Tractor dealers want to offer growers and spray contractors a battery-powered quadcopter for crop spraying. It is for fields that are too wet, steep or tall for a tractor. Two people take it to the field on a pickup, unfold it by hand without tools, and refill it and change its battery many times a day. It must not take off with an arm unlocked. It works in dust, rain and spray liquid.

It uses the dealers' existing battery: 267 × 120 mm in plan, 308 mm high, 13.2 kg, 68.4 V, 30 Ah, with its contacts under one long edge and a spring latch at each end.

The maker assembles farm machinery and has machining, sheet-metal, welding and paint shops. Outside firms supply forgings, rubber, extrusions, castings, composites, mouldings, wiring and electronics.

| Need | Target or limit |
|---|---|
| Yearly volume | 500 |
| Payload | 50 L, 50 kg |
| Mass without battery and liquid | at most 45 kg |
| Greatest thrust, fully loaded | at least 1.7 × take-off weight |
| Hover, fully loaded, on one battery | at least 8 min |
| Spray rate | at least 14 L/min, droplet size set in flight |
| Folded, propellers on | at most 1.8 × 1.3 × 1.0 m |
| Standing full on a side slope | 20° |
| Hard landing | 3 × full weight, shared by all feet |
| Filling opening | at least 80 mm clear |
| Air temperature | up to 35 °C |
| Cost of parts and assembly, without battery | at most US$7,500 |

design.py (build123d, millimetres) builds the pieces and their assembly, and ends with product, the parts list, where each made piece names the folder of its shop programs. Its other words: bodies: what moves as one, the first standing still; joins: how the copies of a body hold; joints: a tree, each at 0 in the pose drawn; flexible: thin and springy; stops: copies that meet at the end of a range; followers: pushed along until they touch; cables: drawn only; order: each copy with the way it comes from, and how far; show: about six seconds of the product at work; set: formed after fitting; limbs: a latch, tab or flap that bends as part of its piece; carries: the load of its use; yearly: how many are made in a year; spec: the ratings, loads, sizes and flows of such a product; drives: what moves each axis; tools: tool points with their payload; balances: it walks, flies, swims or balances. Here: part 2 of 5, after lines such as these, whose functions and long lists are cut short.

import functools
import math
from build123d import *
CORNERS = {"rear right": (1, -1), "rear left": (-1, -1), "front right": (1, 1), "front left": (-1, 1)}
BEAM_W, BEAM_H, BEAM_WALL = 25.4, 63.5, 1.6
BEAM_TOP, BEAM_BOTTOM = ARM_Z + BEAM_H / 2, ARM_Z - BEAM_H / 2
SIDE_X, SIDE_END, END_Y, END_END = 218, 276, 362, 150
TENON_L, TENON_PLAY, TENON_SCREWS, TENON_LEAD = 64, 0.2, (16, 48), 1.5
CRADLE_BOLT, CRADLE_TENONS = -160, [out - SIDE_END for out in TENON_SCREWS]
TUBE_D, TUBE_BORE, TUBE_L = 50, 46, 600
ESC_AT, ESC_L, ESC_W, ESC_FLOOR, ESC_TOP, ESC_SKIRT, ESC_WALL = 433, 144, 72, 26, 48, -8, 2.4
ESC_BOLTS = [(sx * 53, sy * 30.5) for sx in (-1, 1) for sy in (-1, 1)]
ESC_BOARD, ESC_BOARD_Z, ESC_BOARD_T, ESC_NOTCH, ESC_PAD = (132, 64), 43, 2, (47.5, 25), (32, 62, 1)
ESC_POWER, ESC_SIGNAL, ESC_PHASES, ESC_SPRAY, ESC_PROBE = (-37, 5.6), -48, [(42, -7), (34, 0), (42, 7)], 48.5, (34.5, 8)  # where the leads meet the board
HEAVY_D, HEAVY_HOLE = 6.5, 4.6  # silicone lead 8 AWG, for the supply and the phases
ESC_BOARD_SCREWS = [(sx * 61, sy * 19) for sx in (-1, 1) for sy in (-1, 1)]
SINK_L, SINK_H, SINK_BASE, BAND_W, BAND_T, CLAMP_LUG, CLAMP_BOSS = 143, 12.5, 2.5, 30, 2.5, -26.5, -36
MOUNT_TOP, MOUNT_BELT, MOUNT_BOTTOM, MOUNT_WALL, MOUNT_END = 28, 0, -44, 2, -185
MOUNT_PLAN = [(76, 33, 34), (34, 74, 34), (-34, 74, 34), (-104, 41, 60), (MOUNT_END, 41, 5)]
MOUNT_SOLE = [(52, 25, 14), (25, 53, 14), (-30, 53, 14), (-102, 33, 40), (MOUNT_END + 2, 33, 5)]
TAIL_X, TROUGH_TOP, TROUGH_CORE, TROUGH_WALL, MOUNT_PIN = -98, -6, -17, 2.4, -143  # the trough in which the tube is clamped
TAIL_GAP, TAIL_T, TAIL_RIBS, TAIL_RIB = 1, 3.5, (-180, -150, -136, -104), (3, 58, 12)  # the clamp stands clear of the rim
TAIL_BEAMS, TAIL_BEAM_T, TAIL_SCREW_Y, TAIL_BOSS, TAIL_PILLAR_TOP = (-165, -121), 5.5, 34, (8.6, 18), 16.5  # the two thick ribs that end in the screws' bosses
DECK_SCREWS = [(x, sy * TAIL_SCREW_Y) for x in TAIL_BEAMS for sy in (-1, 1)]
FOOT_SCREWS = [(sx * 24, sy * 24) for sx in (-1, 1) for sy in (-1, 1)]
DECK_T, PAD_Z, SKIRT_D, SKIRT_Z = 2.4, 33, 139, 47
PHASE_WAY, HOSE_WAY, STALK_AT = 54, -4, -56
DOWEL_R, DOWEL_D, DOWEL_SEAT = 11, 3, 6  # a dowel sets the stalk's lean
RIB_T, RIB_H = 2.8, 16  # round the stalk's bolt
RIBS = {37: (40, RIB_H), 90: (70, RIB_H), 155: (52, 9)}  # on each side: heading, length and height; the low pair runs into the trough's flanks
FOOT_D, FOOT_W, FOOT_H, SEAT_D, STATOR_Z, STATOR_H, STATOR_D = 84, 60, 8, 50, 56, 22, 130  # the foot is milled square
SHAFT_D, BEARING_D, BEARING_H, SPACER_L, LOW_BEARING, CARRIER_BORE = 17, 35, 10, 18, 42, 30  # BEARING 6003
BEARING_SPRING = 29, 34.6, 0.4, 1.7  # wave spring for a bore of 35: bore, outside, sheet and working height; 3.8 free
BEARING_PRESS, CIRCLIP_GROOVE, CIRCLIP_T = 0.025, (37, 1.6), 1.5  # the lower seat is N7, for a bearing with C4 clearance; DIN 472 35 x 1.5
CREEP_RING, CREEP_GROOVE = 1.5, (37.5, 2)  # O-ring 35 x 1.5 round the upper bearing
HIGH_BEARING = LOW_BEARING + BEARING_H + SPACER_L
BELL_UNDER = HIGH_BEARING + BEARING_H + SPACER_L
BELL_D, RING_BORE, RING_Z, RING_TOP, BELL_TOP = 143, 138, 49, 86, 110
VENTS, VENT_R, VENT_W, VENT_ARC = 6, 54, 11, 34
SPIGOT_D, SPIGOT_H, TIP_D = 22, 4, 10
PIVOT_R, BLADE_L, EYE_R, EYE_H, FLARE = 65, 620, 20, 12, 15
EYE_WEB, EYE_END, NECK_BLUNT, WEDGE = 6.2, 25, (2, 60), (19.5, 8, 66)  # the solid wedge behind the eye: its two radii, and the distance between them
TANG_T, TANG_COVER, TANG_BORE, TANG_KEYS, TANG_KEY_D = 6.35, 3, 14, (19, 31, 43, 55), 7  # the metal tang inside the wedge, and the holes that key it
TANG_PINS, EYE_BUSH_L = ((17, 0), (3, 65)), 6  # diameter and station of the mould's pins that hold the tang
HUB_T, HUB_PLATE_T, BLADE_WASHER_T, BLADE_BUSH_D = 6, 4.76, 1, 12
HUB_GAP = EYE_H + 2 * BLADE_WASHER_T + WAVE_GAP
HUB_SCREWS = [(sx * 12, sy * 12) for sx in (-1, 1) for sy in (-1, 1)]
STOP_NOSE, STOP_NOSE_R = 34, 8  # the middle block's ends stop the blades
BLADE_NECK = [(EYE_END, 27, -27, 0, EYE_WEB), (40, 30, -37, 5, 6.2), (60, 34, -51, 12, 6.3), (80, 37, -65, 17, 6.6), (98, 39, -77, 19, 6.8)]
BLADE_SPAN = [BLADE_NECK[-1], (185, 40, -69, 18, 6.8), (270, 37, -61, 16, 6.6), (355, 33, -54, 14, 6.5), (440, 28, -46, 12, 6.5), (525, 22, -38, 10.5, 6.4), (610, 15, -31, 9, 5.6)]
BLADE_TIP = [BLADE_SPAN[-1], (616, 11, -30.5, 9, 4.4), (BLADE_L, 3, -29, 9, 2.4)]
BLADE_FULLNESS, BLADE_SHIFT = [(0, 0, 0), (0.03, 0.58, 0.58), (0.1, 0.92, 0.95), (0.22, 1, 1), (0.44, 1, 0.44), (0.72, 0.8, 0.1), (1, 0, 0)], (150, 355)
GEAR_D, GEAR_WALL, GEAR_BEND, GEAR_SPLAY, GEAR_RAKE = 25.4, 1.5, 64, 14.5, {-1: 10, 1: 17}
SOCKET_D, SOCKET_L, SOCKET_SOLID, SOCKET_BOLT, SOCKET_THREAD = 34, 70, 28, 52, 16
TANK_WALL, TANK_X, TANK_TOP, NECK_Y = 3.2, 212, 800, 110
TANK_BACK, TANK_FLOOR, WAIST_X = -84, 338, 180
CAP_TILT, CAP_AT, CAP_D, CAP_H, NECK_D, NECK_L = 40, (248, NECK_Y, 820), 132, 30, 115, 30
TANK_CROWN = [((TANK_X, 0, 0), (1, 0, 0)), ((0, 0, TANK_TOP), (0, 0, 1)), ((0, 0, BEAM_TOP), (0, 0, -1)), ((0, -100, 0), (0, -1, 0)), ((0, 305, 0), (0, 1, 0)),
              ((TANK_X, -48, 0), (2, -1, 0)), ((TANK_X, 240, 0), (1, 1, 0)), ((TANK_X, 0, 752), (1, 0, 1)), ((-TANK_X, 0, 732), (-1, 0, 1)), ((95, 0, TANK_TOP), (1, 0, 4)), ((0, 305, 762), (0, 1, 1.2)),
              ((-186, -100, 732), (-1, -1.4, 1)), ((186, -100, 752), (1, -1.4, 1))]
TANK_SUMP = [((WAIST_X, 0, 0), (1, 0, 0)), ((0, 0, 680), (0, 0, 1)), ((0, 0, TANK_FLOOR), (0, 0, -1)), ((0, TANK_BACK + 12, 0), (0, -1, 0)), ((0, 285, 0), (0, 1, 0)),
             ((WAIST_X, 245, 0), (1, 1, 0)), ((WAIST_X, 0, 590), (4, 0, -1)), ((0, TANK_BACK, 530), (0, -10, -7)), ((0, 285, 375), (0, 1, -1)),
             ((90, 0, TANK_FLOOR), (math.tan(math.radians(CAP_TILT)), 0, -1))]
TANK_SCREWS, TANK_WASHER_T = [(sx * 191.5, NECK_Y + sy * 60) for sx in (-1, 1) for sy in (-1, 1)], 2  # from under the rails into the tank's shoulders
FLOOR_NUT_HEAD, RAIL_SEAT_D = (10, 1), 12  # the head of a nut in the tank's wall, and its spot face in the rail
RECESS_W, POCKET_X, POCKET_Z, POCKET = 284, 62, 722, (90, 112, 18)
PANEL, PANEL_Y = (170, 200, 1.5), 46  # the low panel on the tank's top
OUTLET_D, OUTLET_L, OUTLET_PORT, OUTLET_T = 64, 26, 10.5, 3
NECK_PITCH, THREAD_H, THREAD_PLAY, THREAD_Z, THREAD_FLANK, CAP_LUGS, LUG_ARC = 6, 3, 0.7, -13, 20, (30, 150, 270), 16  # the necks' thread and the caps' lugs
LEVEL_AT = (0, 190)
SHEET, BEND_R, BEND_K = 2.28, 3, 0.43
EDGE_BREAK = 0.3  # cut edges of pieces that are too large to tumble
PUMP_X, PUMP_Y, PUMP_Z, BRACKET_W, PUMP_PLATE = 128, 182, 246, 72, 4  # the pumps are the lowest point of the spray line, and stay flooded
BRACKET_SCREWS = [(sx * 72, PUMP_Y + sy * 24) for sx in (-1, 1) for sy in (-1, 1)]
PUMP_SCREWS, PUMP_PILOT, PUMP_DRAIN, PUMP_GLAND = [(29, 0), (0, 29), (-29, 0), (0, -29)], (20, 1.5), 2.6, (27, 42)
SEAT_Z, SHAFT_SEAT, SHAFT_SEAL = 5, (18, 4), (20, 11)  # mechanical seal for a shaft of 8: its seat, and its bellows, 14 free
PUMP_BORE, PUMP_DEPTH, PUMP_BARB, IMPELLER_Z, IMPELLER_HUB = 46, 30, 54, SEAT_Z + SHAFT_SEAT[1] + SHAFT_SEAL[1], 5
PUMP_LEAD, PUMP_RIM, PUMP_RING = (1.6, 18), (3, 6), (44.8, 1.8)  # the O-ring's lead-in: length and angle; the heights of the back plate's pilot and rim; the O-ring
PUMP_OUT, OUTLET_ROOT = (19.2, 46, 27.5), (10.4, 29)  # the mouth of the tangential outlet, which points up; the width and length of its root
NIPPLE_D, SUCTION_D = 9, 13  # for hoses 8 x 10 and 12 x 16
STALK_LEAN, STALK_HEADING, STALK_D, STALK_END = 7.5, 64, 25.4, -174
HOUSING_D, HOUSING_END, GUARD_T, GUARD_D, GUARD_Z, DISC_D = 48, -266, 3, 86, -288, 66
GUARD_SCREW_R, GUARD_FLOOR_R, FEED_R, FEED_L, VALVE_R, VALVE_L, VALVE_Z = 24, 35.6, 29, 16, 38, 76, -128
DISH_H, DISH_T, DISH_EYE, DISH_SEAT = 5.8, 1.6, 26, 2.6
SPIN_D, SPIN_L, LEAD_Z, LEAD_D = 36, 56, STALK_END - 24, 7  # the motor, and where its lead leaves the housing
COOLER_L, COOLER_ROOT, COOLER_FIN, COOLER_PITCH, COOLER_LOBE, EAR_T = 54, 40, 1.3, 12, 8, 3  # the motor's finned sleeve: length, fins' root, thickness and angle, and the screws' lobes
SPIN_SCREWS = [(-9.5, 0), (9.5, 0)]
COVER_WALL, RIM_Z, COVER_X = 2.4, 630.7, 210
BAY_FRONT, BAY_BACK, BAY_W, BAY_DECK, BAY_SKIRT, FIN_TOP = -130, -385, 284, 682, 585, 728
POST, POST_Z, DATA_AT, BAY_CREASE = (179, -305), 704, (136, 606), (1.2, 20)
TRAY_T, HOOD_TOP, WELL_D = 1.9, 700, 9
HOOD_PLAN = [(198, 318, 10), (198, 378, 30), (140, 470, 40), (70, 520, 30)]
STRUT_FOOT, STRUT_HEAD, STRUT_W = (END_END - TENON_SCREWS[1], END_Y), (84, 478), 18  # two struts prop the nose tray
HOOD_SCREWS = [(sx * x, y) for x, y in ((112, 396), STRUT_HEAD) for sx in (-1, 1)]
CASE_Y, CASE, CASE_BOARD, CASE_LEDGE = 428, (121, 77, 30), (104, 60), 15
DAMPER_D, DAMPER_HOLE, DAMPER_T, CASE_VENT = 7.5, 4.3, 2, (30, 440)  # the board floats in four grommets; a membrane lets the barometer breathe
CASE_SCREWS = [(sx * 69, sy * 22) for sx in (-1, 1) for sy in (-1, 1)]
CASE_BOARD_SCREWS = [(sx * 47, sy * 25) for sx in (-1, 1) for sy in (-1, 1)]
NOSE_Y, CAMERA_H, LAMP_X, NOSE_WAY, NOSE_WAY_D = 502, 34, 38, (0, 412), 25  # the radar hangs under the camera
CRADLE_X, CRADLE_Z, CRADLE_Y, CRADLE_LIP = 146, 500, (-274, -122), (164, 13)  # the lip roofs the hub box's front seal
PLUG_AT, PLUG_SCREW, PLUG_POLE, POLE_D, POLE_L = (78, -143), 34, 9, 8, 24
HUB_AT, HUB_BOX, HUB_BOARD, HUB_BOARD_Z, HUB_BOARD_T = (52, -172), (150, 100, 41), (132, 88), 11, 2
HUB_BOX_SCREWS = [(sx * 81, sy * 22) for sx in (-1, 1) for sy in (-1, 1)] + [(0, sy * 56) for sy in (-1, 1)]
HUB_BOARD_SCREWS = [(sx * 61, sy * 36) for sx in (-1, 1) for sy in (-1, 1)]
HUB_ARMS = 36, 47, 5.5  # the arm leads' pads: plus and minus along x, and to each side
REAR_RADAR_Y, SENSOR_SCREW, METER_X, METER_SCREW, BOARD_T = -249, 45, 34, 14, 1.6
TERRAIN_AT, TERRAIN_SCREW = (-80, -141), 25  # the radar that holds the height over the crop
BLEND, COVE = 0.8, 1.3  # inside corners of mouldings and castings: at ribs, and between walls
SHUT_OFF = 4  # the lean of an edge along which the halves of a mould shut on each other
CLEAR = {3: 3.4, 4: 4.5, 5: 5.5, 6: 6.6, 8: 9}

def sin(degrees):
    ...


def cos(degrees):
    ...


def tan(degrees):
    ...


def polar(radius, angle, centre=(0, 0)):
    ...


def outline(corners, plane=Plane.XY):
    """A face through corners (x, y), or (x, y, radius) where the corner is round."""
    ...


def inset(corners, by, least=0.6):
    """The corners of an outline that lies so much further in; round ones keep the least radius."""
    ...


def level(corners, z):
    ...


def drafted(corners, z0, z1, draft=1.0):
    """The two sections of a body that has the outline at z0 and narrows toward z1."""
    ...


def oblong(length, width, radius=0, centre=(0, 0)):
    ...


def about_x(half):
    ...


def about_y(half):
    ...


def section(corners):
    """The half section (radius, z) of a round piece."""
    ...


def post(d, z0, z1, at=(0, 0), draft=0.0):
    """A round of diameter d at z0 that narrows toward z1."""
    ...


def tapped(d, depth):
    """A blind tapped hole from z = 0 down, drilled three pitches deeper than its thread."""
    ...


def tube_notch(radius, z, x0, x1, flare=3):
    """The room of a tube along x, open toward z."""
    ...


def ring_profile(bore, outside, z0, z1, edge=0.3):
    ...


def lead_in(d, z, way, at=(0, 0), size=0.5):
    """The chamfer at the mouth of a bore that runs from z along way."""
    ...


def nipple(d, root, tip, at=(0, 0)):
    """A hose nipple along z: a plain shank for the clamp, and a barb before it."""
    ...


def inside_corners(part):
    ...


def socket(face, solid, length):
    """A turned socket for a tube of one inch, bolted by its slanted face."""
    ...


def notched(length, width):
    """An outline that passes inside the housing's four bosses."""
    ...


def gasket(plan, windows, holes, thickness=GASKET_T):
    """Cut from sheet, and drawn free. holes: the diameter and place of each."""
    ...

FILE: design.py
def shell_envelope():
    return Solid.make_loft([face.outer_wire() for face in drafted(oblong(120, 90), ESC_SKIRT - 1, CLAMP_BOSS - 1, SHUT_OFF)], ruled=True)


def make_controller_clamp():
    """The shell under the tube, with four screw lugs and the seat of a rod antenna, whose hole is a drain on the arms that have none."""
    top, r = ESC_SKIRT - 1, TUBE_D / 2
    with BuildPart() as clamp:
        add(Rot(Y=90) * post(TUBE_D + 2 * ESC_WALL, -60, 60))
        add(shell_envelope(), mode=Mode.INTERSECT)
        for x, y in ESC_BOLTS:
            add(post(10.4, top, CLAMP_LUG, (x, y), 1.5))
            loft(drafted(oblong(3.4, 12, 0, (x, math.copysign(22, y))), top, CLAMP_LUG + 5, 1), ruled=True)
            add(post(5, top, CLAMP_LUG, (x, y), 0.7), mode=Mode.SUBTRACT)
        add(post(30, -20, CLAMP_BOSS, draft=8))
        add(post(25, -20, CLAMP_BOSS + ESC_WALL, draft=8), mode=Mode.SUBTRACT)
        add([Rot(Y=90) * post(2 * r, -70, 70), post(8.2, CLAMP_BOSS, CLAMP_BOSS + ESC_WALL)], mode=Mode.SUBTRACT)
        fillet(inside_corners(clamp.part), BLEND)
    return clamp.part


def board(plan, screws, leads=(), thickness=BOARD_T, hole=3.2):
    """leads: the diameter and place of each hole for a heavy lead."""
    with BuildPart() as part:
        extrude(outline(plan), thickness)
        with Locations(screws):
            Hole(hole / 2)
        for d, at in leads:
            with Locations(at):
                Hole(d / 2)
    return part.part


ESC_LEADS = [(HEAVY_HOLE, at) for at in [(ESC_POWER[0], side * ESC_POWER[1]) for side in (1, -1)] + ESC_PHASES]
HUB_LEADS = [(POLE_D, (PLUG_AT[0] - HUB_AT[0] + side * PLUG_POLE, PLUG_AT[1] - HUB_AT[1])) for side in (1, -1)] + [(HEAVY_HOLE, (sx * x, sy * HUB_ARMS[2])) for sx, sy in CORNERS.values() for x in HUB_ARMS[:2]]


def make_controller_board():
    return board(notched(*ESC_BOARD), ESC_BOARD_SCREWS, ESC_LEADS, ESC_BOARD_T)


def make_hub_board():
    return board(oblong(*HUB_BOARD, 3), HUB_BOARD_SCREWS, HUB_LEADS, HUB_BOARD_T)


def make_flight_board():
    return board(oblong(*CASE_BOARD, 3), CASE_BOARD_SCREWS, hole=DAMPER_HOLE)


# ---------------------------------------------------------------- motor mount and motor

def mount_sections(wall=0.0):
    plan = inset(about_x(MOUNT_PLAN), wall)
    return [level(plan, MOUNT_TOP), level(inset(plan, 1), MOUNT_BELT), level(inset(about_x(MOUNT_SOLE), wall * 0.7), MOUNT_BOTTOM + wall)]


def motor_mount_casting():
    """An open tub with a trough for the tube, cored from below, and four hollow pillars through which the motor is screwed from below."""
    floor, half = MOUNT_BOTTOM + MOUNT_WALL, TUBE_D / 2 + 1.6
    with BuildPart() as core:
        loft(drafted(oblong(TAIL_X - MOUNT_END - 7, 2 * (half - TROUGH_WALL), 5, ((TAIL_X + MOUNT_END + 2) / 2, 0)), MOUNT_BOTTOM, TROUGH_CORE, 1.2), ruled=True)
        add(Rot(Y=90) * post(TUBE_D + 2 * TROUGH_WALL, MOUNT_END, TAIL_X), mode=Mode.SUBTRACT)
    with BuildPart() as room:
        loft(mount_sections(MOUNT_WALL), ruled=True)
        loft(drafted(oblong(120, 2 * half, 7.5, (TAIL_X - 60, 0)), floor, TROUGH_TOP, 1.2), ruled=True, mode=Mode.SUBTRACT)
        add([post(22, floor, MOUNT_TOP, at, 2) for at in FOOT_SCREWS], mode=Mode.SUBTRACT)
        for x, y in DECK_SCREWS:
            loft(drafted(oblong(9, 20, 4.3, (x, y + math.copysign(5, y))), floor, TAIL_PILLAR_TOP, 0.7), ruled=True, mode=Mode.SUBTRACT)
        add(post(SOCKET_D, floor, floor + RIB_H, (STALK_AT, 0), 2), mode=Mode.SUBTRACT)
        for heading, (length, high) in RIBS.items():
            for side in (1, -1):
                loft([Pos(STALK_AT, 0) * Rot(Z=side * heading) * face for face in drafted(oblong(length, RIB_T, 0, (length / 2, 0)), floor, floor + high, 1.5)], ruled=True, mode=Mode.SUBTRACT)
        add(post(SOCKET_D - 6, floor + RIB_H, floor + 3, (STALK_AT, 0), 2))
    with BuildPart() as mount:
        loft(mount_sections(), ruled=True)
        add([room.part, core.part], mode=Mode.SUBTRACT)
        add([post(17.6, MOUNT_BOTTOM, MOUNT_TOP - 4, at, 2) for at in FOOT_SCREWS], mode=Mode.SUBTRACT)
        add(tube_notch(TUBE_D / 2, MOUNT_TOP + 1, MOUNT_END - 1, TAIL_X + 2), mode=Mode.SUBTRACT)
        add(post(25, MOUNT_BOTTOM, floor, (HOSE_WAY, 0)), mode=Mode.SUBTRACT)
        fillet(inside_corners(mount.part), BLEND)
    return mount.part


DOWEL_HOLES = [polar(DOWEL_R, side * (180 - STALK_HEADING), (STALK_AT, 0)) for side in (1, -1)]


def make_motor_mount():
    with BuildPart() as mount:
        add(motor_mount_casting())
        add([post(CLEAR[6], MOUNT_TOP - 5, MOUNT_TOP, at) for at in FOOT_SCREWS], mode=Mode.SUBTRACT)
        add([Pos(*at, TAIL_PILLAR_TOP) * tapped(4, 11) for at in DECK_SCREWS], mode=Mode.SUBTRACT)
        add([post(d, MOUNT_BOTTOM, MOUNT_BOTTOM + 6, at) for d, at in [(CLEAR[8], (STALK_AT, 0))] + [(DOWEL_D + 0.2, at) for at in DOWEL_HOLES]], mode=Mode.SUBTRACT)
        add(Pos(MOUNT_PIN, 0) * Rot(X=90) * post(6.1, -50, 50), mode=Mode.SUBTRACT)
    return mount.part


def make_motor_deck():
    """The mount's lid: it carries the motor and skirts the bell."""
    top, r = MOUNT_TOP + DECK_T, SKIRT_D / 2
    with BuildPart() as deck:
        extrude(level(about_x(MOUNT_PLAN), MOUNT_TOP), DECK_T)
        split(bisect_by=Plane.YZ.offset(TAIL_X))
        revolve(section([(r - 2.8, top), (r, top), (r - 0.6, SKIRT_Z), (r - 2.1, SKIRT_Z)]))
        add(post(FOOT_D + 2, top, PAD_Z, draft=10))
        add([post(52, PAD_Z, MOUNT_TOP, draft=4), post(20, top, MOUNT_TOP, (PHASE_WAY, 0), 4)], mode=Mode.SUBTRACT)
        add([post(CLEAR[6] + 0.8, PAD_Z, MOUNT_TOP, at, 4) for at in FOOT_SCREWS], mode=Mode.SUBTRACT)
        fillet(inside_corners(deck.part), BLEND)
    return deck.part


TAIL_UNDER = MOUNT_TOP + TAIL_GAP


def make_mount_clamp():
    """The lid of the mount's tail. Its ribs lie on the tube and its plate stands clear of the rim, so that the four screws, tightened to 1.6 N m, squeeze the tube into the trough. A thick rib runs from boss to boss."""
    (thick, wide, low), (boss, sole), length, top = TAIL_RIB, TAIL_BOSS, TAIL_X - 0.5 - MOUNT_END, TAIL_UNDER + TAIL_T
    with BuildPart() as clamp:
        loft(drafted(oblong(length, 2 * MOUNT_PLAN[-1][1], 5, (MOUNT_END + length / 2, 0)), TAIL_UNDER, top, 1.5), ruled=True)
        for x, t, root in [(x, thick, TAIL_UNDER) for x in TAIL_RIBS] + [(x, TAIL_BEAM_T, sole) for x in TAIL_BEAMS]:
            loft([level(oblong(t - 2 * (TAIL_UNDER - z) * tan(1.5), width, 0, (x, 0)), z) for width, z in ((wide, root), (TUBE_D - 1, low))], ruled=True)
        for x in TAIL_BEAMS:
            loft(drafted(oblong(TAIL_BEAM_T, 2 * TAIL_SCREW_Y, 0, (x, 0)), TAIL_UNDER, sole, 1.5), ruled=True)
        add([post(boss, TAIL_UNDER, sole, at, 1.5) for at in DECK_SCREWS])
        loft(drafted(oblong(TAIL_RIBS[-1] - TAIL_RIBS[0], thick, 0, ((TAIL_RIBS[0] + TAIL_RIBS[-1]) / 2, 0)), TAIL_UNDER, low, 1.5), ruled=True)
        add(Rot(Y=90) * post(TUBE_D, MOUNT_END, TAIL_X), mode=Mode.SUBTRACT)
        add([post(CLEAR[4] + 0.4, sole, top, at, 1.5) for at in DECK_SCREWS], mode=Mode.SUBTRACT)
        fillet(inside_corners(clamp.part), BLEND)
    return clamp.part


SPRING_SEAT = HIGH_BEARING - BEARING_SPRING[-1]
CARRIER_GROOVES = [(CIRCLIP_GROOVE, LOW_BEARING - CIRCLIP_GROOVE[1]), (CREEP_GROOVE, HIGH_BEARING + (BEARING_H - CREEP_GROOVE[1]) / 2)]


def carrier_turning():
    seat, tight, free, top, foot = SEAT_D / 2 - 0.025, (BEARING_D - BEARING_PRESS) / 2, BEARING_D / 2 + 0.005, HIGH_BEARING + BEARING_H, PAD_Z + FOOT_H
    with BuildPart() as carrier:
        revolve(section([(tight + 0.5, PAD_Z), (FOOT_D / 2 - 0.5, PAD_Z), (FOOT_D / 2, PAD_Z + 0.5), (FOOT_D / 2, foot - 0.5), (FOOT_D / 2 - 0.5, foot), (seat + 2.5, foot, 2), (seat + 2.5, STATOR_Z), (seat, STATOR_Z),
                         (seat, top - 1), (seat - 0.5, top), (free + 0.5, top), (free, top - 0.5), (free, SPRING_SEAT), (CARRIER_BORE / 2, SPRING_SEAT), (CARRIER_BORE / 2, LOW_BEARING + BEARING_H), (tight, LOW_BEARING + BEARING_H), (tight, PAD_Z + 0.5)]))
        add([post(d, z, z + wide) for (d, wide), z in CARRIER_GROOVES], mode=Mode.SUBTRACT)
    return carrier.part


def make_stator_carrier():
    """The lower bearing is pressed against its shoulder with retaining compound, and a circlip lies under it. The upper one slides on a wave spring; an O-ring keeps it centred and from creeping when the seat is warm. Outside, the stator is bonded on."""
    with BuildPart() as carrier:
        add(carrier_turning())
        with BuildSketch(Plane.XY.offset(PAD_Z)):
            Circle(FOOT_D)
            Rectangle(FOOT_W, FOOT_W, mode=Mode.SUBTRACT)
        extrude(amount=FOOT_H, mode=Mode.SUBTRACT)
        add([post(6, PAD_Z, PAD_Z + FOOT_H, at) for at in FOOT_SCREWS], mode=Mode.SUBTRACT)
    return carrier.part


SHAFT_END, JOURNAL_R, BELL_SEAT_R = LOW_BEARING + 0.4, SHAFT_D / 2 - 0.003, SHAFT_D / 2 + 0.025
HUB_TOP = BELL_TOP + HUB_T + HUB_GAP + HUB_PLATE_T


def make_rotor_shaft():
    """Its head takes the lift from the bell and centres the propeller's hub. The bearings' inner rings are pushed on by hand and clamped end to end."""
    r, head, tip, neck = JOURNAL_R, SPIGOT_D / 2 - 0.02, TIP_D / 2 - 0.05, BELL_TOP + SPIGOT_H
    with BuildPart() as shaft:
        revolve(section([(0, SHAFT_END), (r - 0.5, SHAFT_END), (r, SHAFT_END + 1), (r, BELL_UNDER), (BELL_SEAT_R, BELL_UNDER + 0.5), (BELL_SEAT_R, BELL_TOP), (head, BELL_TOP), (head, neck - 0.5), (head - 0.5, neck), (tip, neck), (tip, HUB_TOP - 0.6), (tip - 0.6, HUB_TOP), (0, HUB_TOP)]))
        add(Pos(Z=SHAFT_END) * Rot(X=180) * tapped(8, 16), mode=Mode.SUBTRACT)
    return shaft.part


def make_bearing_spacer():
    with BuildPart() as spacer:
        revolve(section(ring_profile(SHAFT_D + 0.2, 22, 0, SPACER_L)))
    return spacer.part


def make_thrust_washer():
    with BuildPart() as washer:
        revolve(section(ring_profile(8.5, 22, 0, 3)))
    return washer.part


def bell_vents():
    vent = SlotArc(Edge.make_three_point_arc(*(polar(VENT_R, k * VENT_ARC / 2) for k in (-1, 0, 1))), VENT_W).face()
    return [Rot(Z=k * 360 / VENTS) * vent for k in range(VENTS)]


def make_motor_bell():
    """The magnet ring is bonded on its spigot."""
    r, spigot, bore, vents = BELL_D / 2, RING_BORE / 2 - 0.03, SHAFT_D / 2, bell_vents()
    with BuildPart() as bell:
        revolve(section([(bore + 0.5, BELL_UNDER), (30, BELL_UNDER), (spigot - 3, RING_TOP + 2), (spigot - 3, RING_TOP - 5), (spigot - 0.5, RING_TOP - 5), (spigot, RING_TOP - 4), (spigot, RING_TOP), (r, RING_TOP), (r, RING_TOP + 3), (r - 2.5, RING_TOP + 5.5),
                         (25, BELL_TOP - 7), (25, BELL_TOP - 0.5), (24.5, BELL_TOP), (bore + 0.5, BELL_TOP), (bore, BELL_TOP - 0.5), (bore, BELL_UNDER + 0.5)]))
        extrude(vents, BELL_TOP, (0, 0, 1), mode=Mode.SUBTRACT)
        with Locations(HUB_SCREWS):
            Hole(3)
    return bell.part


# ---------------------------------------------------------------- propeller

def diamond(reach, end_r, half_width, side_r):
    """Four corners whose rounds have their centres at x = +-reach and y = +-(half_width - side_r)."""
    y = half_width - side_r
    normal = math.degrees(math.acos((side_r - end_r) / math.hypot(reach, y)) - math.atan2(y, reach))
    span = reach * cos(normal) + end_r
    return [(span / cos(normal), 0, end_r), (0, span / sin(normal), side_r), (-span / cos(normal), 0, end_r), (0, -span / sin(normal), side_r)]


HUB_PLAN, HUB_BLOCK = diamond(PIVOT_R, EYE_R + 1, 30, 25), diamond(STOP_NOSE, STOP_NOSE_R, 26, 20)


def make_propeller_hub():
    with BuildPart() as hub:
        extrude(outline(HUB_PLAN), HUB_T)
        extrude(outline(HUB_BLOCK), HUB_T + HUB_GAP)
        add([post(SPIGOT_D, 0, SPIGOT_H + 0.3), lead_in(SPIGOT_D, 0, 1)], mode=Mode.SUBTRACT)
        Hole(TIP_D / 2 + 0.1)
        with Locations(HUB_SCREWS):
            Hole(CLEAR[6] / 2)
        with GridLocations(2 * PIVOT_R, 0, 2, 1):
            Hole(4.05)
    return hub.part


def make_hub_plate():
    with BuildPart() as plate:
        extrude(outline(HUB_PLAN), HUB_PLATE_T)
        Hole(TIP_D / 2 + 0.1)
        with Locations(HUB_SCREWS):
            Hole(CLEAR[6] / 2)
        with GridLocations(2 * PIVOT_R, 0, 2, 1):
            Hole(4.1)
    return plate.part


def make_blade_bush():
    with BuildPart() as bush:
        revolve(section(ring_profile(8.1, BLADE_BUSH_D - 0.06, 0, HUB_GAP)))
    return bush.part


CHORD_STEPS = [0, 0.06, 0.14, 0.26, 0.47, 0.73, 1]


def camber_line(row, hand):
    """Points on the middle line of a blade's section, from the leading to the trailing edge, each with half the thickness there."""
    x, lead, trail, angle, thick = row
    line, out = [], min(1, max(0, (x - BLADE_SHIFT[0]) / (BLADE_SHIFT[1] - BLADE_SHIFT[0])))
    for t, inboard, outboard in BLADE_FULLNESS:
        y, fullness = lead + (trail - lead) * t, inboard + (outboard - inboard) * out
        arch = (lead - trail) * min(angle, 12) / 12 * 0.16 * t * (1 - t)
        edge = 0.9 - 0.4 * t + NECK_BLUNT[0] * max(0, (NECK_BLUNT[1] - x) / (NECK_BLUNT[1] - EYE_END))
        line.append((Vector(x, hand * y, y * tan(angle) + arch - (lead - trail) * min(angle, 12) / 400), edge + (thick / 2 - edge) * fullness))
    return line


def aerofoil(row, hand):
    line = camber_line(row, hand)
    upper, lower = ([p + Vector(0, 0, way * half) for p, half in line] for way in (1, -1))
    skins = [Edge.make_spline(points, parameters=CHORD_STEPS) for points in (upper, lower)]
    return Face(Wire([skins[0], Edge.make_line(upper[-1], lower[-1]), skins[1], Edge.make_line(lower[0], upper[0])]))


def wedge_plan():
    root, tip, length = WEDGE
    taper = math.degrees(math.asin((root - tip) / length))
    return [(length + tip / sin(taper), 0, tip), *((-root, side * root * tan(45 + taper / 2), root) for side in (1, -1))]


def make_blade_tang():
    """It takes the blade's pull from the pivot far into the neck; the nylon closes round it and through its holes."""
    with BuildPart() as tang:
        extrude(outline(inset(wedge_plan(), TANG_COVER)), TANG_T / 2, both=True)
        Hole(TANG_BORE / 2)
        with Locations([(x, 0) for x in TANG_KEYS]):
            Hole(TANG_KEY_D / 2)
    return tang.part


def blade_eye():
    """Its web runs on into the neck without a step; the wedge lies over both."""
    flank = polar(EYE_R, 90 + FLARE)
    heel = flank[0] - flank[1] / tan(FLARE)
    root = [(heel, 0, EYE_R), *((EYE_END, side * (EYE_END - heel) * tan(FLARE)) for side in (-1, 1))]
    with BuildPart() as eye:
        extrude(outline(root), 1.4, both=True)
        for way in (1, -1):
            loft(drafted(root, way * 1.4, way * EYE_WEB / 2, 1.5), ruled=True)
            loft(drafted(wedge_plan(), 0, way * EYE_H / 2, 3), ruled=True)
    return eye.part


def blade(hand):
    """A cambered, twisted blade. hand: 1 turns anticlockwise, -1 clockwise."""
    with BuildPart() as part:
        for rows in (BLADE_NECK, BLADE_SPAN, BLADE_TIP):
            loft([aerofoil(row, hand) for row in rows])
        add(blade_eye())
        add([make_blade_tang(), post(TANG_BORE, -EYE_H, EYE_H)], mode=Mode.SUBTRACT)
        add([post(d + 0.2, way * EYE_H / 2, way * TANG_T / 2, (x, 0), 2) for d, x in TANG_PINS for way in (1, -1)], mode=Mode.SUBTRACT)
    return part.part


def make_blade_ccw():
    return blade(1)


def make_blade_cw():
    return blade(-1)


# ---------------------------------------------------------------- tank

CAP_FRAME = Pos(*CAP_AT) * Rot(Y=CAP_TILT)  # z = 0 is the fill neck's lip
OUTLET_FRAME = Pos(0, NECK_Y, TANK_FLOOR - OUTLET_L) * Rot(X=180)  # z = 0 is the outlet neck's lip


def faceted(facets, radius, wall):
    with BuildPart() as body:
        with Locations((0, 100, 570)):
            Box(600, 600, 600)
        for point, normal in facets:
            for side in (1, -1) if normal[0] > 0 else (1,):
                way = Vector(side * normal[0], *normal[1:]).normalized()
                split(bisect_by=Plane(Vector(side * point[0], *point[1:]) - way * wall, z_dir=way), keep=Keep.BOTTOM)
        fillet(body.edges(), radius - wall)
    return body.part


def tank_dent(width, height, depth, slope, wall, x, z, face):
    """A recess with sloping sides in the tank's back."""
    with BuildPart() as dent:
        floor = face + depth
        loft([outline(oblong(width + 2 * (wall / cos(slope) - (y - face) * tan(slope)), height + 2 * (wall / cos(slope) - (y - face) * tan(slope)), 0, (x, z)), Plane.XZ.offset(-y)) for y in (face - 30, floor + wall)], ruled=True)
        fillet(dent.edges().filter_by(lambda e: e.center().Y > face - 29), 5 + wall)
    return dent.part

@functools.cache
def tank_body(wall=0.0):
    """The tank's outside, or with a wall the room inside it."""
    neck, outlet = NECK_D / 2 - wall, OUTLET_D / 2 - wall
    with BuildPart() as body:
        add(faceted(TANK_CROWN, 11, wall))
        add(tank_dent(RECESS_W, 400, TANK_BACK + 100, 25, wall, 0, 700, -100), mode=Mode.SUBTRACT)
        fillet(body.edges(Select.NEW), 6 - wall)
        add([tank_dent(*POCKET, 25, wall, side * POCKET_X, POCKET_Z, TANK_BACK) for side in (1, -1)], mode=Mode.SUBTRACT)
        fillet(body.edges(Select.NEW), 6 - wall)
        loft(drafted(inset(oblong(*PANEL[:2], 12, (0, PANEL_Y)), wall / 2), TANK_TOP - wall, TANK_TOP + PANEL[2] - wall, 55), ruled=True)
        add(faceted(TANK_SUMP, 14, wall))
        fillet(body.edges(Select.NEW), 2 + wall)
        add(OUTLET_FRAME * Solid.revolve(section([(0, -wall), (outlet, -wall, 1 + wall / 2), (outlet, -OUTLET_L - 10), (0, -OUTLET_L - 10)]), 360, Axis.Z))
        fillet(body.edges(Select.NEW), 2 + wall)
        add(CAP_FRAME * Solid.revolve(section([(0, -wall), (neck, -wall, 1 + wall / 2), (neck, -NECK_L, 20 + wall), (neck + 12, -NECK_L - 46, 10 - wall), (neck - 10, -NECK_L - 90), (0, -NECK_L - 90)]), 360, Axis.Z))
        fillet(body.edges(Select.NEW), 3 + wall)
    return body.part


def neck_thread(d):
    """One right-handed turn round a neck whose lip lies at z = 0."""
    r, rise = d / 2, tan(THREAD_FLANK)
    ridge = section([(r - 0.6, THREAD_Z - 0.6 * rise), (r + THREAD_H, THREAD_Z + THREAD_H * rise), (r + THREAD_H, THREAD_Z + 3.2 - THREAD_H * rise), (r - 0.6, THREAD_Z + 3.2 + 0.6 * rise)])
    return Solid.sweep(ridge, Edge.make_helix(NECK_PITCH, NECK_PITCH, r, (0, 0, THREAD_Z)), is_frenet=True)


@functools.cache
def tank_outside():
    return tank_body() + [CAP_FRAME * neck_thread(NECK_D), OUTLET_FRAME * neck_thread(OUTLET_D)]


TANK_NUTS = [(*at, TANK_FLOOR) for at in BRACKET_SCREWS] + [(*at, BEAM_TOP) for at in TANK_SCREWS]
TANK_HOLES = [(7, at) for at in TANK_NUTS] + [(10, (*LEVEL_AT, TANK_FLOOR))]


def make_tank():
    """Both necks carry a moulded thread; their mouths and the holes in the floor and under the shoulders are cut afterwards."""
    with BuildPart() as tank:
        add(tank_outside())
        add(tank_body(TANK_WALL), mode=Mode.SUBTRACT)
        add([CAP_FRAME * post(NECK_D - 16, 1, -6), OUTLET_FRAME * post(OUTLET_D - 16, 1, -6)], mode=Mode.SUBTRACT)
        add([post(d, z - 1, z + 5, (x, y)) for d, (x, y, z) in TANK_HOLES], mode=Mode.SUBTRACT)
    return tank.part


SEAL_T, SEAL_FREE = 2, 3  # the flat seals of closed-cell sponge, squeezed and free


def at_lugs(sector):
    """A copy at each of a cap's lugs; the sector's heights count from the root of the thread's lower flank."""
    return [Rot(Z=at) * Pos(Z=THREAD_Z + NECK_PITCH * at / 360 - 0.02) * sector for at in CAP_LUGS]


def cap_windows(d):
    """Outside the seal, the mould reaches through the cap's top to form the lugs; each of its fingers tapers where it shuts on the core."""
    tip, root, high, lean = THREAD_PLAY + 0.1, THREAD_H + THREAD_PLAY + 0.4, 24, 3
    finger = section([(d / 2 + u, v) for u, v in ((tip, tip * tan(THREAD_FLANK)), (root, root * tan(THREAD_FLANK)), (root + 0.3, high), (tip - high * tan(lean), high))])
    with BuildPart() as window:
        add(Rot(Z=-LUG_ARC / 2) * Solid.revolve(finger, 2 * LUG_ARC, Axis.Z))
        for side, angle in ((-1, 0), (1, LUG_ARC)):
            split(bisect_by=Plane((0, 0, -1), z_dir=(*polar(side * cos(lean), angle + 90), -sin(lean))), keep=Keep.BOTTOM)
    return at_lugs(window.part)


def screw_cap(d, height, ribs, wall, seat=SEAL_T):
    """A cap over a neck of diameter d, whose lip lies at z = 0 under a flat seal. Three lugs run under the neck's thread."""
    r, top, low = d / 2 + THREAD_H + THREAD_PLAY, seat + wall, seat + wall - height
    tip, root = THREAD_PLAY + 0.1, THREAD_H + THREAD_PLAY + 1.2
    with BuildPart() as cap:
        revolve(section([(0, seat), (r, seat), (r + (seat - low - 1) * tan(0.6), low + 1), (r + 0.8, low), (r + wall + 0.6, low), (r + wall, top, 2), (0, top)]))
        for k in range(ribs):
            loft([Rot(Z=k * 360 / ribs) * face for face in drafted(oblong(4.4, 3.4, 0, (r + wall + 0.6, 0)), low, top - 4, 1.5)], ruled=True)
        add(at_lugs(Solid.revolve(section([(d / 2 + u, v) for u, v in ((tip, -1.4), (root, -2.2), (root, 2), (tip, 1))]), LUG_ARC, Axis.Z)))
        add(cap_windows(d), mode=Mode.SUBTRACT)
    return cap.part


def make_fill_cap():
    top, lip = SEAL_T + 3, NECK_D / 2 - 9
    with BuildPart() as cap:
        add(screw_cap(NECK_D, CAP_H, 18, 3))
        revolve(section([(CAP_D / 2 - 14, top), (CAP_D / 2 - 11, top), (CAP_D / 2 - 11.5, top + 4), (CAP_D / 2 - 13.5, top + 4)]))
        revolve(section([(lip - 2, SEAL_T), (lip, SEAL_T), (lip, -1), (lip - 0.4, -3), (lip - 1.8, -3)]))  # the seal is stretched over it
        add(post(12.2, SEAL_T, top), mode=Mode.SUBTRACT)  # for the vent valve
    return cap.part


def make_outlet_ring():
    """A union ring: it draws the outlet plate onto its seal, whichever way the elbows point."""
    seat = SEAL_T + OUTLET_T
    with BuildPart() as ring:
        add(screw_cap(OUTLET_D, 25, 12, 3, seat))
        add(post(OUTLET_D - 14, seat, seat + 3, draft=2), mode=Mode.SUBTRACT)
    return ring.part


def make_outlet_plate():
    with BuildPart() as plate:
        add(post(OUTLET_D + 0.6, SEAL_T, SEAL_T + OUTLET_T, draft=2))
        add([post(13.3, SEAL_T, SEAL_T + OUTLET_T, (side * OUTLET_PORT, 0), 1) for side in (1, -1)], mode=Mode.SUBTRACT)
    return plate.part


# ---------------------------------------------------------------- pumps

def bent_strip(line, y0, y1, thickness=SHEET):
    """A strip bent along a middle line of (x, z)."""
    points, sides = [Vector(*p) for p in line], []
    for way in (1, -1):
        side = []
        for k, here in enumerate(points):
            a = (here - points[k - 1]).normalized() if k else (points[1] - here).normalized()
            b = (points[k + 1] - here).normalized() if k + 1 < len(points) else a
            at, turn = here + Vector(0, 0, way).cross(a + b) * (thickness / 2 / (1 + a.dot(b))), a.cross(b).Z * way
            side.append((at.X, at.Y, 0 if abs(turn) < 1e-6 else BEND_R + thickness * (turn < 0)))
        sides.append(side)
    return Solid.extrude(outline(sides[0] + sides[1][::-1], Plane.XZ.offset(-y0)), (0, y1 - y0, 0))


BRACKET_TOP = TANK_FLOOR - FLOOR_NUT_HEAD[1]
BRACKET_LINE = [(side * (PUMP_X + SHEET / 2), z) for side, z in ((-1, PUMP_Z - BRACKET_W / 2), (-1, BRACKET_TOP - SHEET / 2), (1, BRACKET_TOP - SHEET / 2), (1, PUMP_Z - BRACKET_W / 2))]


BRACKET_HOLES = [(22, LEVEL_AT)] + [(CLEAR[5], at) for at in BRACKET_SCREWS]
FLANGE_HOLES = [(PUMP_PILOT[0] + 0.2, (0, 0))] + [(4, at) for at in PUMP_SCREWS]


def make_pump_bracket():
    """It hangs ahead of the outlet, which leaves the outlet's ring and the strainer room to come off."""
    with BuildPart() as bracket:
        add(bent_strip(BRACKET_LINE, PUMP_Y - BRACKET_W / 2, PUMP_Y + BRACKET_W / 2))
        add([post(d, TANK_FLOOR, TANK_FLOOR - 5, at) for d, at in BRACKET_HOLES], mode=Mode.SUBTRACT)
        add([Pos(0, PUMP_Y, PUMP_Z) * Rot(Y=90) * post(d, -150, 150, at) for d, at in FLANGE_HOLES], mode=Mode.SUBTRACT)
    return bracket.part


PUMP_PLAN = [(*polar(38, 90 * k), 5) for k in range(4)]


def make_pump_back_plate():
    """It is centred on the motor's pilot and holds the seal's seat; a groove drains what the seal lets by. Its rim carries the O-ring, greased, past the housing's lead-in, and the pilot behind it centres the housing."""
    r, (seat, deep), (pilot, rim) = PUMP_BORE / 2, SHAFT_SEAT, (PUMP_PLATE + high for high in PUMP_RIM)
    with BuildPart() as plate:
        loft(drafted(PUMP_PLAN, 0, PUMP_PLATE, 2), ruled=True)
        revolve(section([(r - 3.6, PUMP_PLATE), (r - 0.1, PUMP_PLATE), (r - 0.15, pilot), (r - 1.5, pilot), (r - 1.5, rim, 0.4), (r - 3.4, rim)]))
        add(post(seat + 6, PUMP_PLATE, SEAT_Z + deep, draft=2))
        add([post(PUMP_PILOT[0] + 0.2, 0, PUMP_DRAIN), post(12, PUMP_DRAIN, SEAT_Z), post(seat + 0.08, SEAT_Z + deep, SEAT_Z, draft=0.6)] + [post(4, 0, PUMP_PLATE, at) for at in PUMP_SCREWS], mode=Mode.SUBTRACT)
        loft([Rot(Z=-45) * face for face in drafted(oblong(30, 3, 0, (15, 0)), 0, PUMP_DRAIN, 3)], ruled=True, mode=Mode.SUBTRACT)
    return plate.part


PUMP_ROOF, OUTLET_AXIS = PUMP_PLATE + PUMP_DEPTH, Pos(PUMP_OUT[0], 0, PUMP_OUT[2]) * Rot(X=-90)
INLET_SHOULDER = PUMP_ROOF + 5


def pump_chamber():
    """Its mouth is a cone with a rounded edge, which squeezes the O-ring without shaving it (ISO 3601-2)."""
    r, (lead, angle) = PUMP_BORE / 2, PUMP_LEAD
    wall = [(r + lead * tan(angle), PUMP_PLATE), (r, PUMP_PLATE + lead, 1), (r - (PUMP_DEPTH - lead) * tan(0.8), PUMP_ROOF, COVE)]
    return Solid.revolve(section([(0, PUMP_PLATE), *wall, (0, PUMP_ROOF)]), 360, Axis.Z)


def pump_passages():
    return [pump_chamber(), post(10.2, PUMP_ROOF, PUMP_BARB, draft=0.6), OUTLET_AXIS * post(6.4, PUMP_OUT[1], 0, draft=0.5)]


def make_pump_housing():
    """The liquid comes in on the axis and leaves upward along a tangent, through a throat that widens; air leaves with it."""
    r, roof, (wide, root) = PUMP_BORE / 2, PUMP_ROOF, OUTLET_ROOT
    with BuildPart() as housing:
        loft(drafted(PUMP_PLAN, PUMP_PLATE, PUMP_PLATE + 3, 2), ruled=True)
        revolve(section([(0, PUMP_PLATE), (r + 3, PUMP_PLATE), (r + 2.4, roof + 2.6, 3), (0, roof + 2.6)]))
        add([post(8, PUMP_PLATE, PUMP_PLATE + 13, at, 1.5) for at in PUMP_SCREWS])
        add(post(SUCTION_D + 2.4, roof, INLET_SHOULDER, draft=3))
        fillet(inside_corners(housing.part), COVE)
        add([nipple(SUCTION_D, roof, PUMP_BARB), OUTLET_AXIS * post(wide, 0, root), OUTLET_AXIS * nipple(NIPPLE_D, root, PUMP_OUT[1])])
        extrude(outline([(0, 0), (0, wide / 2), (-wide / 2 - 0.2, wide / 2 + 0.2), (-wide / 2, 0)], Plane(OUTLET_AXIS)), root)  # the root's inner corner is filled, for the mould's slides
        add(pump_passages(), mode=Mode.SUBTRACT)
        add([post(3, PUMP_PLATE, PUMP_PLATE + 11, at, 0.6) for at in PUMP_SCREWS], mode=Mode.SUBTRACT)
    return housing.part


def shaft_flat(z0, z1, grow=0.0):
    """A shaft of 6 with a flat."""
    return post(6 + grow, z0, z1).cut(Solid.make_box(4, 8, abs(z1 - z0), Plane((2.5 + grow / 2, -4, min(z0, z1)))))


def make_pump_impeller():
    """Six vanes that lean back; it sits on the shaft's flat, against its shoulder, under a lock nut."""
    back, top = IMPELLER_Z + 2, IMPELLER_Z + IMPELLER_HUB
    with BuildPart() as impeller:
        add([post(PUMP_BORE - 2, IMPELLER_Z, back, draft=2), post(11.6, back, top, draft=3)])
        for k in range(6):
            loft([Rot(Z=60 * k) * Pos(14.3, 0) * Rot(Z=-30) * face for face in drafted(oblong(15, 2.2), back, PUMP_PLATE + PUMP_DEPTH - 0.6, 1)], ruled=True)
        add(shaft_flat(IMPELLER_Z, top, 0.1), mode=Mode.SUBTRACT)
    return impeller.part


# ---------------------------------------------------------------- atomizers

STALK_FACE = Plane((0, 0, 0), z_dir=(sin(STALK_LEAN), 0, cos(STALK_LEAN)))
STALK_TOP, STALK_SOCKET_L = -25, 52
GUARD_ANGLES, COOLER_TOP = (60, 180, 300), HOUSING_END + COOLER_L
GUARD_SCREWS = [polar(GUARD_SCREW_R, angle) for angle in GUARD_ANGLES]


def make_stalk_socket():
    with BuildPart() as part:
        add(socket(STALK_FACE, -STALK_TOP, STALK_SOCKET_L))
        add(Rot(Y=STALK_LEAN) * post(DOWEL_D, 0, -DOWEL_SEAT, (DOWEL_R, 0)), mode=Mode.SUBTRACT)
    return part.part


def make_stalk():
    with BuildPart() as stalk:
        with BuildSketch(Plane.XY.offset(STALK_END)):
            Circle(STALK_D / 2)
            Circle(STALK_D / 2 - GEAR_WALL, mode=Mode.SUBTRACT)
        extrude(amount=STALK_TOP - STALK_END)
    return stalk.part


def atomizer_housing_moulding():
    """A cap from the stalk to the cooler. The motor's end centres it, and three ears take its screws."""
    r, bore, neck, top, cone = COOLER_ROOT / 2, SPIN_D / 2 + 0.15, STALK_D / 2 + 0.05, STALK_END + 24, STALK_END - 10
    with BuildPart() as housing:
        revolve(section([(neck + 0.25, top), (neck + 2.6, top), (neck + 3, STALK_END, 6), (r + 0.1, cone, 6), (r + 0.5, COOLER_TOP), (bore, COOLER_TOP), (bore - 0.4, cone - 0.8, 4), (neck + 0.9, STALK_END - 2.4), (neck - 3, STALK_END - 2.4), (neck - 3, STALK_END), (neck, STALK_END)]))
        for angle in GUARD_ANGLES:
            ear = about_x([(bore + 1, COOLER_LOBE / 2), (GUARD_SCREW_R + COOLER_LOBE / 2, COOLER_LOBE / 2, COOLER_LOBE / 2 - 0.2)])
            loft([Rot(Z=angle) * face for face in drafted(ear, COOLER_TOP, COOLER_TOP + EAR_T, 2)], ruled=True)
        add([post(CLEAR[3], COOLER_TOP, COOLER_TOP + EAR_T, at) for at in GUARD_SCREWS], mode=Mode.SUBTRACT)
    return housing.part


def make_atomizer_housing():
    with BuildPart() as housing:
        add(atomizer_housing_moulding())
        add(Pos(Z=LEAD_Z) * Rot(Y=-90) * post(LEAD_D, 10, 30), mode=Mode.SUBTRACT)
    return housing.part


def cooler_section():
    """Fins all round but beside the feed nipple, and a lobe for each screw."""
    corners, root = [], COOLER_ROOT / 2
    for angle in range(0, 360, COOLER_PITCH):
        lobe, near = angle in GUARD_ANGLES, min(abs(angle - other) for other in GUARD_ANGLES)
        half, tip = (COOLER_LOBE / 2, GUARD_SCREW_R + COOLER_LOBE / 2) if lobe else (COOLER_FIN / 2, HOUSING_D / 2)
        if min(angle, 360 - angle) < 20:
            corners.append(polar(root, angle))
        elif near != COOLER_PITCH:
            side = [(math.sqrt(root ** 2 - half ** 2), -half)] + ([(tip - 2, -half), (tip, 2 - half)] if lobe else [(tip, -half)])
            corners += [polar(y, angle + 90, polar(x, angle)) for x, y in about_x(side)]
    return corners


def make_atomizer_cooler():
    """An extruded sleeve, which slides on the motor with heat-conducting paste; its fins lie along the downwash."""
    with BuildPart() as cooler:
        extrude(level(cooler_section(), HOUSING_END), COOLER_L)
        add([post(SPIN_D + 0.05, HOUSING_END, COOLER_TOP), lead_in(SPIN_D + 0.05, HOUSING_END, 1)], mode=Mode.SUBTRACT)
        add([Pos(*at, z) * turn * tapped(3, 9) for at in GUARD_SCREWS for z, turn in ((COOLER_TOP, Rot()), (HOUSING_END, Rot(X=180)))], mode=Mode.SUBTRACT)
    return cooler.part


GUARD_UNDER, GUARD_RING, FEED_SHOULDER = HOUSING_END - GUARD_T, GUARD_Z + 6, HOUSING_END + 2


def guard_cone():
    """The room inside the guard's spokes."""
    return Solid.make_cone(GUARD_D / 2 - 3, GUARD_FLOOR_R, GUARD_UNDER - GUARD_RING, Plane.XY.offset(GUARD_RING))


def make_atomizer_guard():
    """The motor's floor, with the feed nipple and the spoked ring round the disc."""
    under, r, floor = GUARD_UNDER, GUARD_D / 2, GUARD_FLOOR_R
    with BuildPart() as guard:
        for k in range(6):
            spoke = [level(oblong(outer - inner, wide, 0, ((outer + inner) / 2, 0)), z) for inner, outer, wide, z in ((r - 4, r - 0.5, 3.4, GUARD_RING), (floor - 3, floor + 2, 2.6, HOUSING_END))]
            loft([Rot(Z=30 + 60 * k) * face for face in spoke], ruled=True)
        add(guard_cone(), mode=Mode.SUBTRACT)
        add(post(2 * floor, under, HOUSING_END, draft=4))
        revolve(section([(r - 2.8, GUARD_Z), (r, GUARD_Z), (r - 0.3, GUARD_RING), (r - 3, GUARD_RING)]))
        add([post(NIPPLE_D + 2, HOUSING_END, FEED_SHOULDER, (FEED_R, 0), 3), nipple(NIPPLE_D, HOUSING_END, HOUSING_END + FEED_L, (FEED_R, 0))])
        add(post(6.5, under, HOUSING_END + FEED_L, (FEED_R, 0), 0.8), mode=Mode.SUBTRACT)
        add([post(10.2, under, HOUSING_END)] + [post(CLEAR[3], under, HOUSING_END, at) for at in GUARD_SCREWS + SPIN_SCREWS], mode=Mode.SUBTRACT)
    return guard.part


def make_feed_dish():
    """It leads the liquid from the nipple to the middle of the disc; the guard's screws lie in its three wells."""
    r, low, seat = GUARD_FLOOR_R - 0.3, GUARD_UNDER - DISH_H, GUARD_UNDER - DISH_SEAT
    with BuildPart() as dish:
        revolve(section([(DISH_EYE / 2, low), (r - 0.2, low, 2), (r, GUARD_UNDER), (r - DISH_T, GUARD_UNDER), (r - DISH_T - 0.2, low + DISH_T, 0.8), (DISH_EYE / 2 + 0.1, low + DISH_T)]))
        add([post(10, low + DISH_T, GUARD_UNDER, at, 2) for at in GUARD_SCREWS])
        add([hole for at in GUARD_SCREWS for hole in (post(6.6, low, seat, at, 2), post(CLEAR[3], seat, GUARD_UNDER, at, 1))], mode=Mode.SUBTRACT)
    return dish.part


DISC_Z, DISC_HUB = GUARD_Z + 7, 7


def make_atomizer_disc():
    r = DISC_D / 2
    with BuildPart() as disc:
        revolve(section([(0, DISC_Z), (r, DISC_Z), (r, DISC_Z + 2), (5.6, DISC_Z + 2), (5.2, DISC_Z + DISC_HUB), (0, DISC_Z + DISC_HUB)]))
        with BuildSketch(Plane.XY.offset(DISC_Z + 2)), PolarLocations(r - 9, 24):
            Rectangle(17, 1.2)
        extrude(amount=2.5)
        add(shaft_flat(DISC_Z, DISC_Z + DISC_HUB, 0.05), mode=Mode.SUBTRACT)
    return disc.part


# ---------------------------------------------------------------- covers, bay and electronics

BAY_PLAN = about_y([(COVER_X, BAY_FRONT, 4), (COVER_X, -322, 20), (174, BAY_BACK, 10)])


def bay_opening(wider, longer):
    """The rear rim is set back in its middle."""
    return about_y([(BAY_W / 2 + wider, -60), (BAY_W / 2 + wider, -335 - longer, 12), (BAY_W / 2 + wider - 12, -349 - longer, 10), (58, -349 - longer, 4), (48, -357 - longer, 4)])


@functools.cache
def surround_body(wall=0.0):
    """The rim round the battery bay, with a fin toward the tank and an antenna's mound on each side."""
    with BuildPart() as body:
        loft([level(inset(BAY_PLAN, wall + shrink, 2 if wall else 0.6), z) for shrink, z in ((0, RIM_Z), (2, BAY_DECK - 12 - wall / 2), (11, BAY_DECK - wall))], ruled=True)
        if wall:
            fillet(body.edges().group_by(Axis.Z)[-1], wall / 2)
        for side in (1, -1):
            foot = [(100, BAY_FRONT - 2, 3), (COVER_X - 2, BAY_FRONT - 2, 4), (COVER_X - 2, -310, 8), (100, -310, 3)]
            peak = [(100, BAY_FRONT - 8, 3), (182, BAY_FRONT - 8, 4), (182, BAY_FRONT - 30, 8), (100, BAY_FRONT - 30, 3)]
            loft([level([(side * x, y, r) for x, y, r in inset(plan, wall)], z - wall) for plan, z in ((foot, BAY_DECK - 18), (peak, FIN_TOP))], ruled=True)
            add(post(52 - 2 * wall, BAY_DECK - 14, POST_Z - wall, (side * POST[0], POST[1]), 7))
        loft([level(inset(bay_opening(*flare), -wall), z) for flare, z in (((0, 0), RIM_Z - 1), ((16, 4), FIN_TOP + 1))], ruled=True, mode=Mode.SUBTRACT)
    return body.part


FOOT_T, LIMITER_D, LIMITER_FLANGE = 3, {5: 8, 6: 9}, 1  # a flanged steel sleeve in each foot takes its screw's load
BAY_FEET = {d: [(side * SIDE_X, y) for side in (1, -1)] for d, y in ((5, CRADLE_BOLT), (6, CRADLE_TENONS[1]))}


def bay_surround_moulding():
    with BuildPart() as surround:
        add(surround_body())
        add(surround_body(COVER_WALL), mode=Mode.SUBTRACT)
        fillet([edge for edge in inside_corners(surround.part) if surround_body(COVER_WALL).is_inside(edge @ 0.5, 0.01) and (edge.is_closed or abs(edge.center().X) < 182)], COVER_WALL / 2)
        loft([level(oblong(2 * w, t, 0, (0, BAY_BACK + COVER_WALL / 2)), z) for w, t, z in ((166, COVER_WALL, RIM_Z), (162, 1.5, BAY_SKIRT))], ruled=True)  # the apron over the rear beam
        proud, high = BAY_CREASE
        loft([level(about_y([(166, BAY_BACK + 1.8), (158, BAY_BACK - out)]), RIM_Z + z) for out, z in ((proud, 0), (proud - 0.05, 3), (-1.3, high))], ruled=True)  # the crease above it
        for d, at in [(d, at) for d, feet in BAY_FEET.items() for at in feet]:
            extrude(level(oblong(18, 16, 3, (at[0] - math.copysign(1, at[0]), at[1])), BEAM_TOP), FOOT_T)
            add(post(LIMITER_D[d] + 0.2, BEAM_TOP, BEAM_TOP + FOOT_T, at), mode=Mode.SUBTRACT)
        add([post(12.2, POST_Z - 4, POST_Z, (side * POST[0], POST[1])) for side in (1, -1)], mode=Mode.SUBTRACT)
    return surround.part


def make_bay_surround():
    with BuildPart() as surround:
        add(bay_surround_moulding())
        add(Pos(DATA_AT[0], BAY_BACK, DATA_AT[1]) * Rot(X=90) * post(8.2, -6, 6), mode=Mode.SUBTRACT)
    return surround.part


def hood_sections(wall=0.0):
    shoulder = [(192, 322, 14), (192, 374, 30), (135, 462, 40), (66, 508, 30)]
    crown = [(150, 334, 20), (150, 368, 30), (108, 432, 40), (52, 466, 30)]
    return [level(inset(about_y(plan), wall * lean), z) for plan, z, lean in ((HOOD_PLAN, RIM_Z, 1), (shoulder, HOOD_TOP - 26 - wall / 2, 1), (crown, HOOD_TOP - wall, 0.4))]


def make_hood():
    """Its screws lie at the bottom of four wells."""
    floor, flare = BEAM_TOP + TRAY_T + COVER_WALL, 2 * (HOOD_TOP - RIM_Z) * tan(1)
    with BuildPart() as room:
        loft(hood_sections(COVER_WALL), ruled=True)
        add([post(WELL_D + flare + 4, HOOD_TOP, RIM_Z, at, 1) for at in HOOD_SCREWS], mode=Mode.SUBTRACT)
    with BuildPart() as hood:
        loft(hood_sections(), ruled=True)
        add(room.part, mode=Mode.SUBTRACT)
        add([post(WELL_D + flare, HOOD_TOP, floor, at, 1) for at in HOOD_SCREWS] + [post(CLEAR[4], floor, RIM_Z, at) for at in HOOD_SCREWS], mode=Mode.SUBTRACT)
        fillet(inside_corners(hood.part), 0.6)
    return hood.part


TRAY_PLAN = about_y([(END_END - 2, END_Y - BEAM_W / 2, 3), (END_END - 2, 445, 20), (68, 517, 25)])
NOSE_SCREWS = [(sx * SENSOR_SCREW, NOSE_Y) for sx in (-1, 1)]
TRAY_SCREWS = [(sx * (END_END - out), END_Y) for sx in (1, -1) for out in TENON_SCREWS]


def make_nose_tray():
    with BuildPart() as tray:
        extrude(outline(TRAY_PLAN), TRAY_T)
        chamfer([edge for face in tray.faces().filter_by(Axis.Z) for edge in face.edges()], EDGE_BREAK)
        with Locations(TRAY_SCREWS):
            Hole(CLEAR[6] / 2)
        with Locations(HOOD_SCREWS + NOSE_SCREWS + [(x, CASE_Y + y) for x, y in CASE_SCREWS]):
            Hole(CLEAR[4] / 2)
        with Locations(NOSE_WAY):
            Hole(NOSE_WAY_D / 2)
        with Locations(CASE_VENT):
            Hole(1.5)
    return tray.part


STRUT_L = math.dist(STRUT_FOOT, STRUT_HEAD)
STRUT_LINE = [(x, z - SHEET / 2) for x, z in ((-STRUT_W / 2, 0), (20, 0), (STRUT_L - 14, BEAM_H), (STRUT_L + STRUT_W / 2, BEAM_H))]


def make_nose_strut():
    """From under the front beam up to the tray's tip; z = 0 is the beam's underside."""
    with BuildPart() as strut:
        add(bent_strip(STRUT_LINE, -STRUT_W / 2, STRUT_W / 2))
        add([post(CLEAR[6], 0, -SHEET), post(CLEAR[4], BEAM_H, BEAM_H - SHEET, (STRUT_L, 0))], mode=Mode.SUBTRACT)
    return strut.part


CASE_EARS, CASE_ROOMS = oblong(CASE[0] + 27, CASE[1], 8), [(oblong(CASE_BOARD[0] + more, CASE_BOARD[1] + 10, 5), high) for more, high in ((10, CASE_LEDGE), (-20, CASE[2] - 9))]
CASE_EAR_H, CASE_FIN_H, CASE_GAP, CASE_GAPS, CASE_NOTCH, CASE_TAP = 6, 6.5, 6.35, [8.5 * (k - 5.5) for k in range(12)], (50, 9), 5.5


def make_flight_case():
    """A finned cap over the flight controller's board, which hangs from two ledges inside it; the tray is its floor."""
    length, width, height = CASE
    with BuildPart() as case:
        extrude(outline(oblong(length, width, 8)), height)
        extrude(outline(CASE_EARS), CASE_EAR_H)
        extrude([level(oblong(CASE_GAP, width + 2, 0, (x, 0)), height) for x in CASE_GAPS], -CASE_FIN_H, mode=Mode.SUBTRACT)
        for room, high in CASE_ROOMS:
            extrude(outline(room), high, mode=Mode.SUBTRACT)
        extrude(outline(oblong(CASE_NOTCH[0], 20, 0, (0, -width / 2))), CASE_NOTCH[1], mode=Mode.SUBTRACT)  # the leads' way out
        add([Pos(*at, CASE_LEDGE) * Rot(X=180) * tapped(3, CASE_TAP) for at in CASE_BOARD_SCREWS], mode=Mode.SUBTRACT)
        with Locations(CASE_SCREWS):
            Hole(2)
    return case.part


CASE_GASKET = CASE_EARS, [CASE_ROOMS[0][0]], [(CLEAR[4], at) for at in CASE_SCREWS]


def make_case_gasket():
    return gasket(*CASE_GASKET)


CRADLE_FLOOR, SOCKET_HOLES = CRADLE_Z + SHEET, [(d, (side * x, 0)) for d, x in ((CLEAR[4], PLUG_SCREW), (12, PLUG_POLE)) for side in (1, -1)]
CRADLE_LINE = [(side * x, z) for side in (-1, 1) for x, z in ((SIDE_X + BEAM_W / 2, BEAM_BOTTOM - SHEET / 2), (CRADLE_X + SHEET / 2, BEAM_BOTTOM - SHEET / 2), (CRADLE_X + SHEET / 2, CRADLE_Z + SHEET / 2))[::-side]]
CRADLE_HOLES = ([(CLEAR[4], (HUB_AT[0] + x, HUB_AT[1] + y)) for x, y in HUB_BOX_SCREWS] + [(CLEAR[4], (side * SENSOR_SCREW, REAR_RADAR_Y)) for side in (1, -1)]
                + [(CLEAR[4], (TERRAIN_AT[0] + side * TERRAIN_SCREW, TERRAIN_AT[1])) for side in (1, -1)] + [(d, (PLUG_AT[0] + x, PLUG_AT[1])) for d, (x, _) in SOCKET_HOLES]
                + [(CLEAR[5], (side * SIDE_X, CRADLE_BOLT)) for side in (1, -1)] + [(CLEAR[6], (side * SIDE_X, y)) for side in (1, -1) for y in CRADLE_TENONS])
SOCKET_GASKET = oblong(2 * PLUG_SCREW + 14, 19, 3), [], SOCKET_HOLES
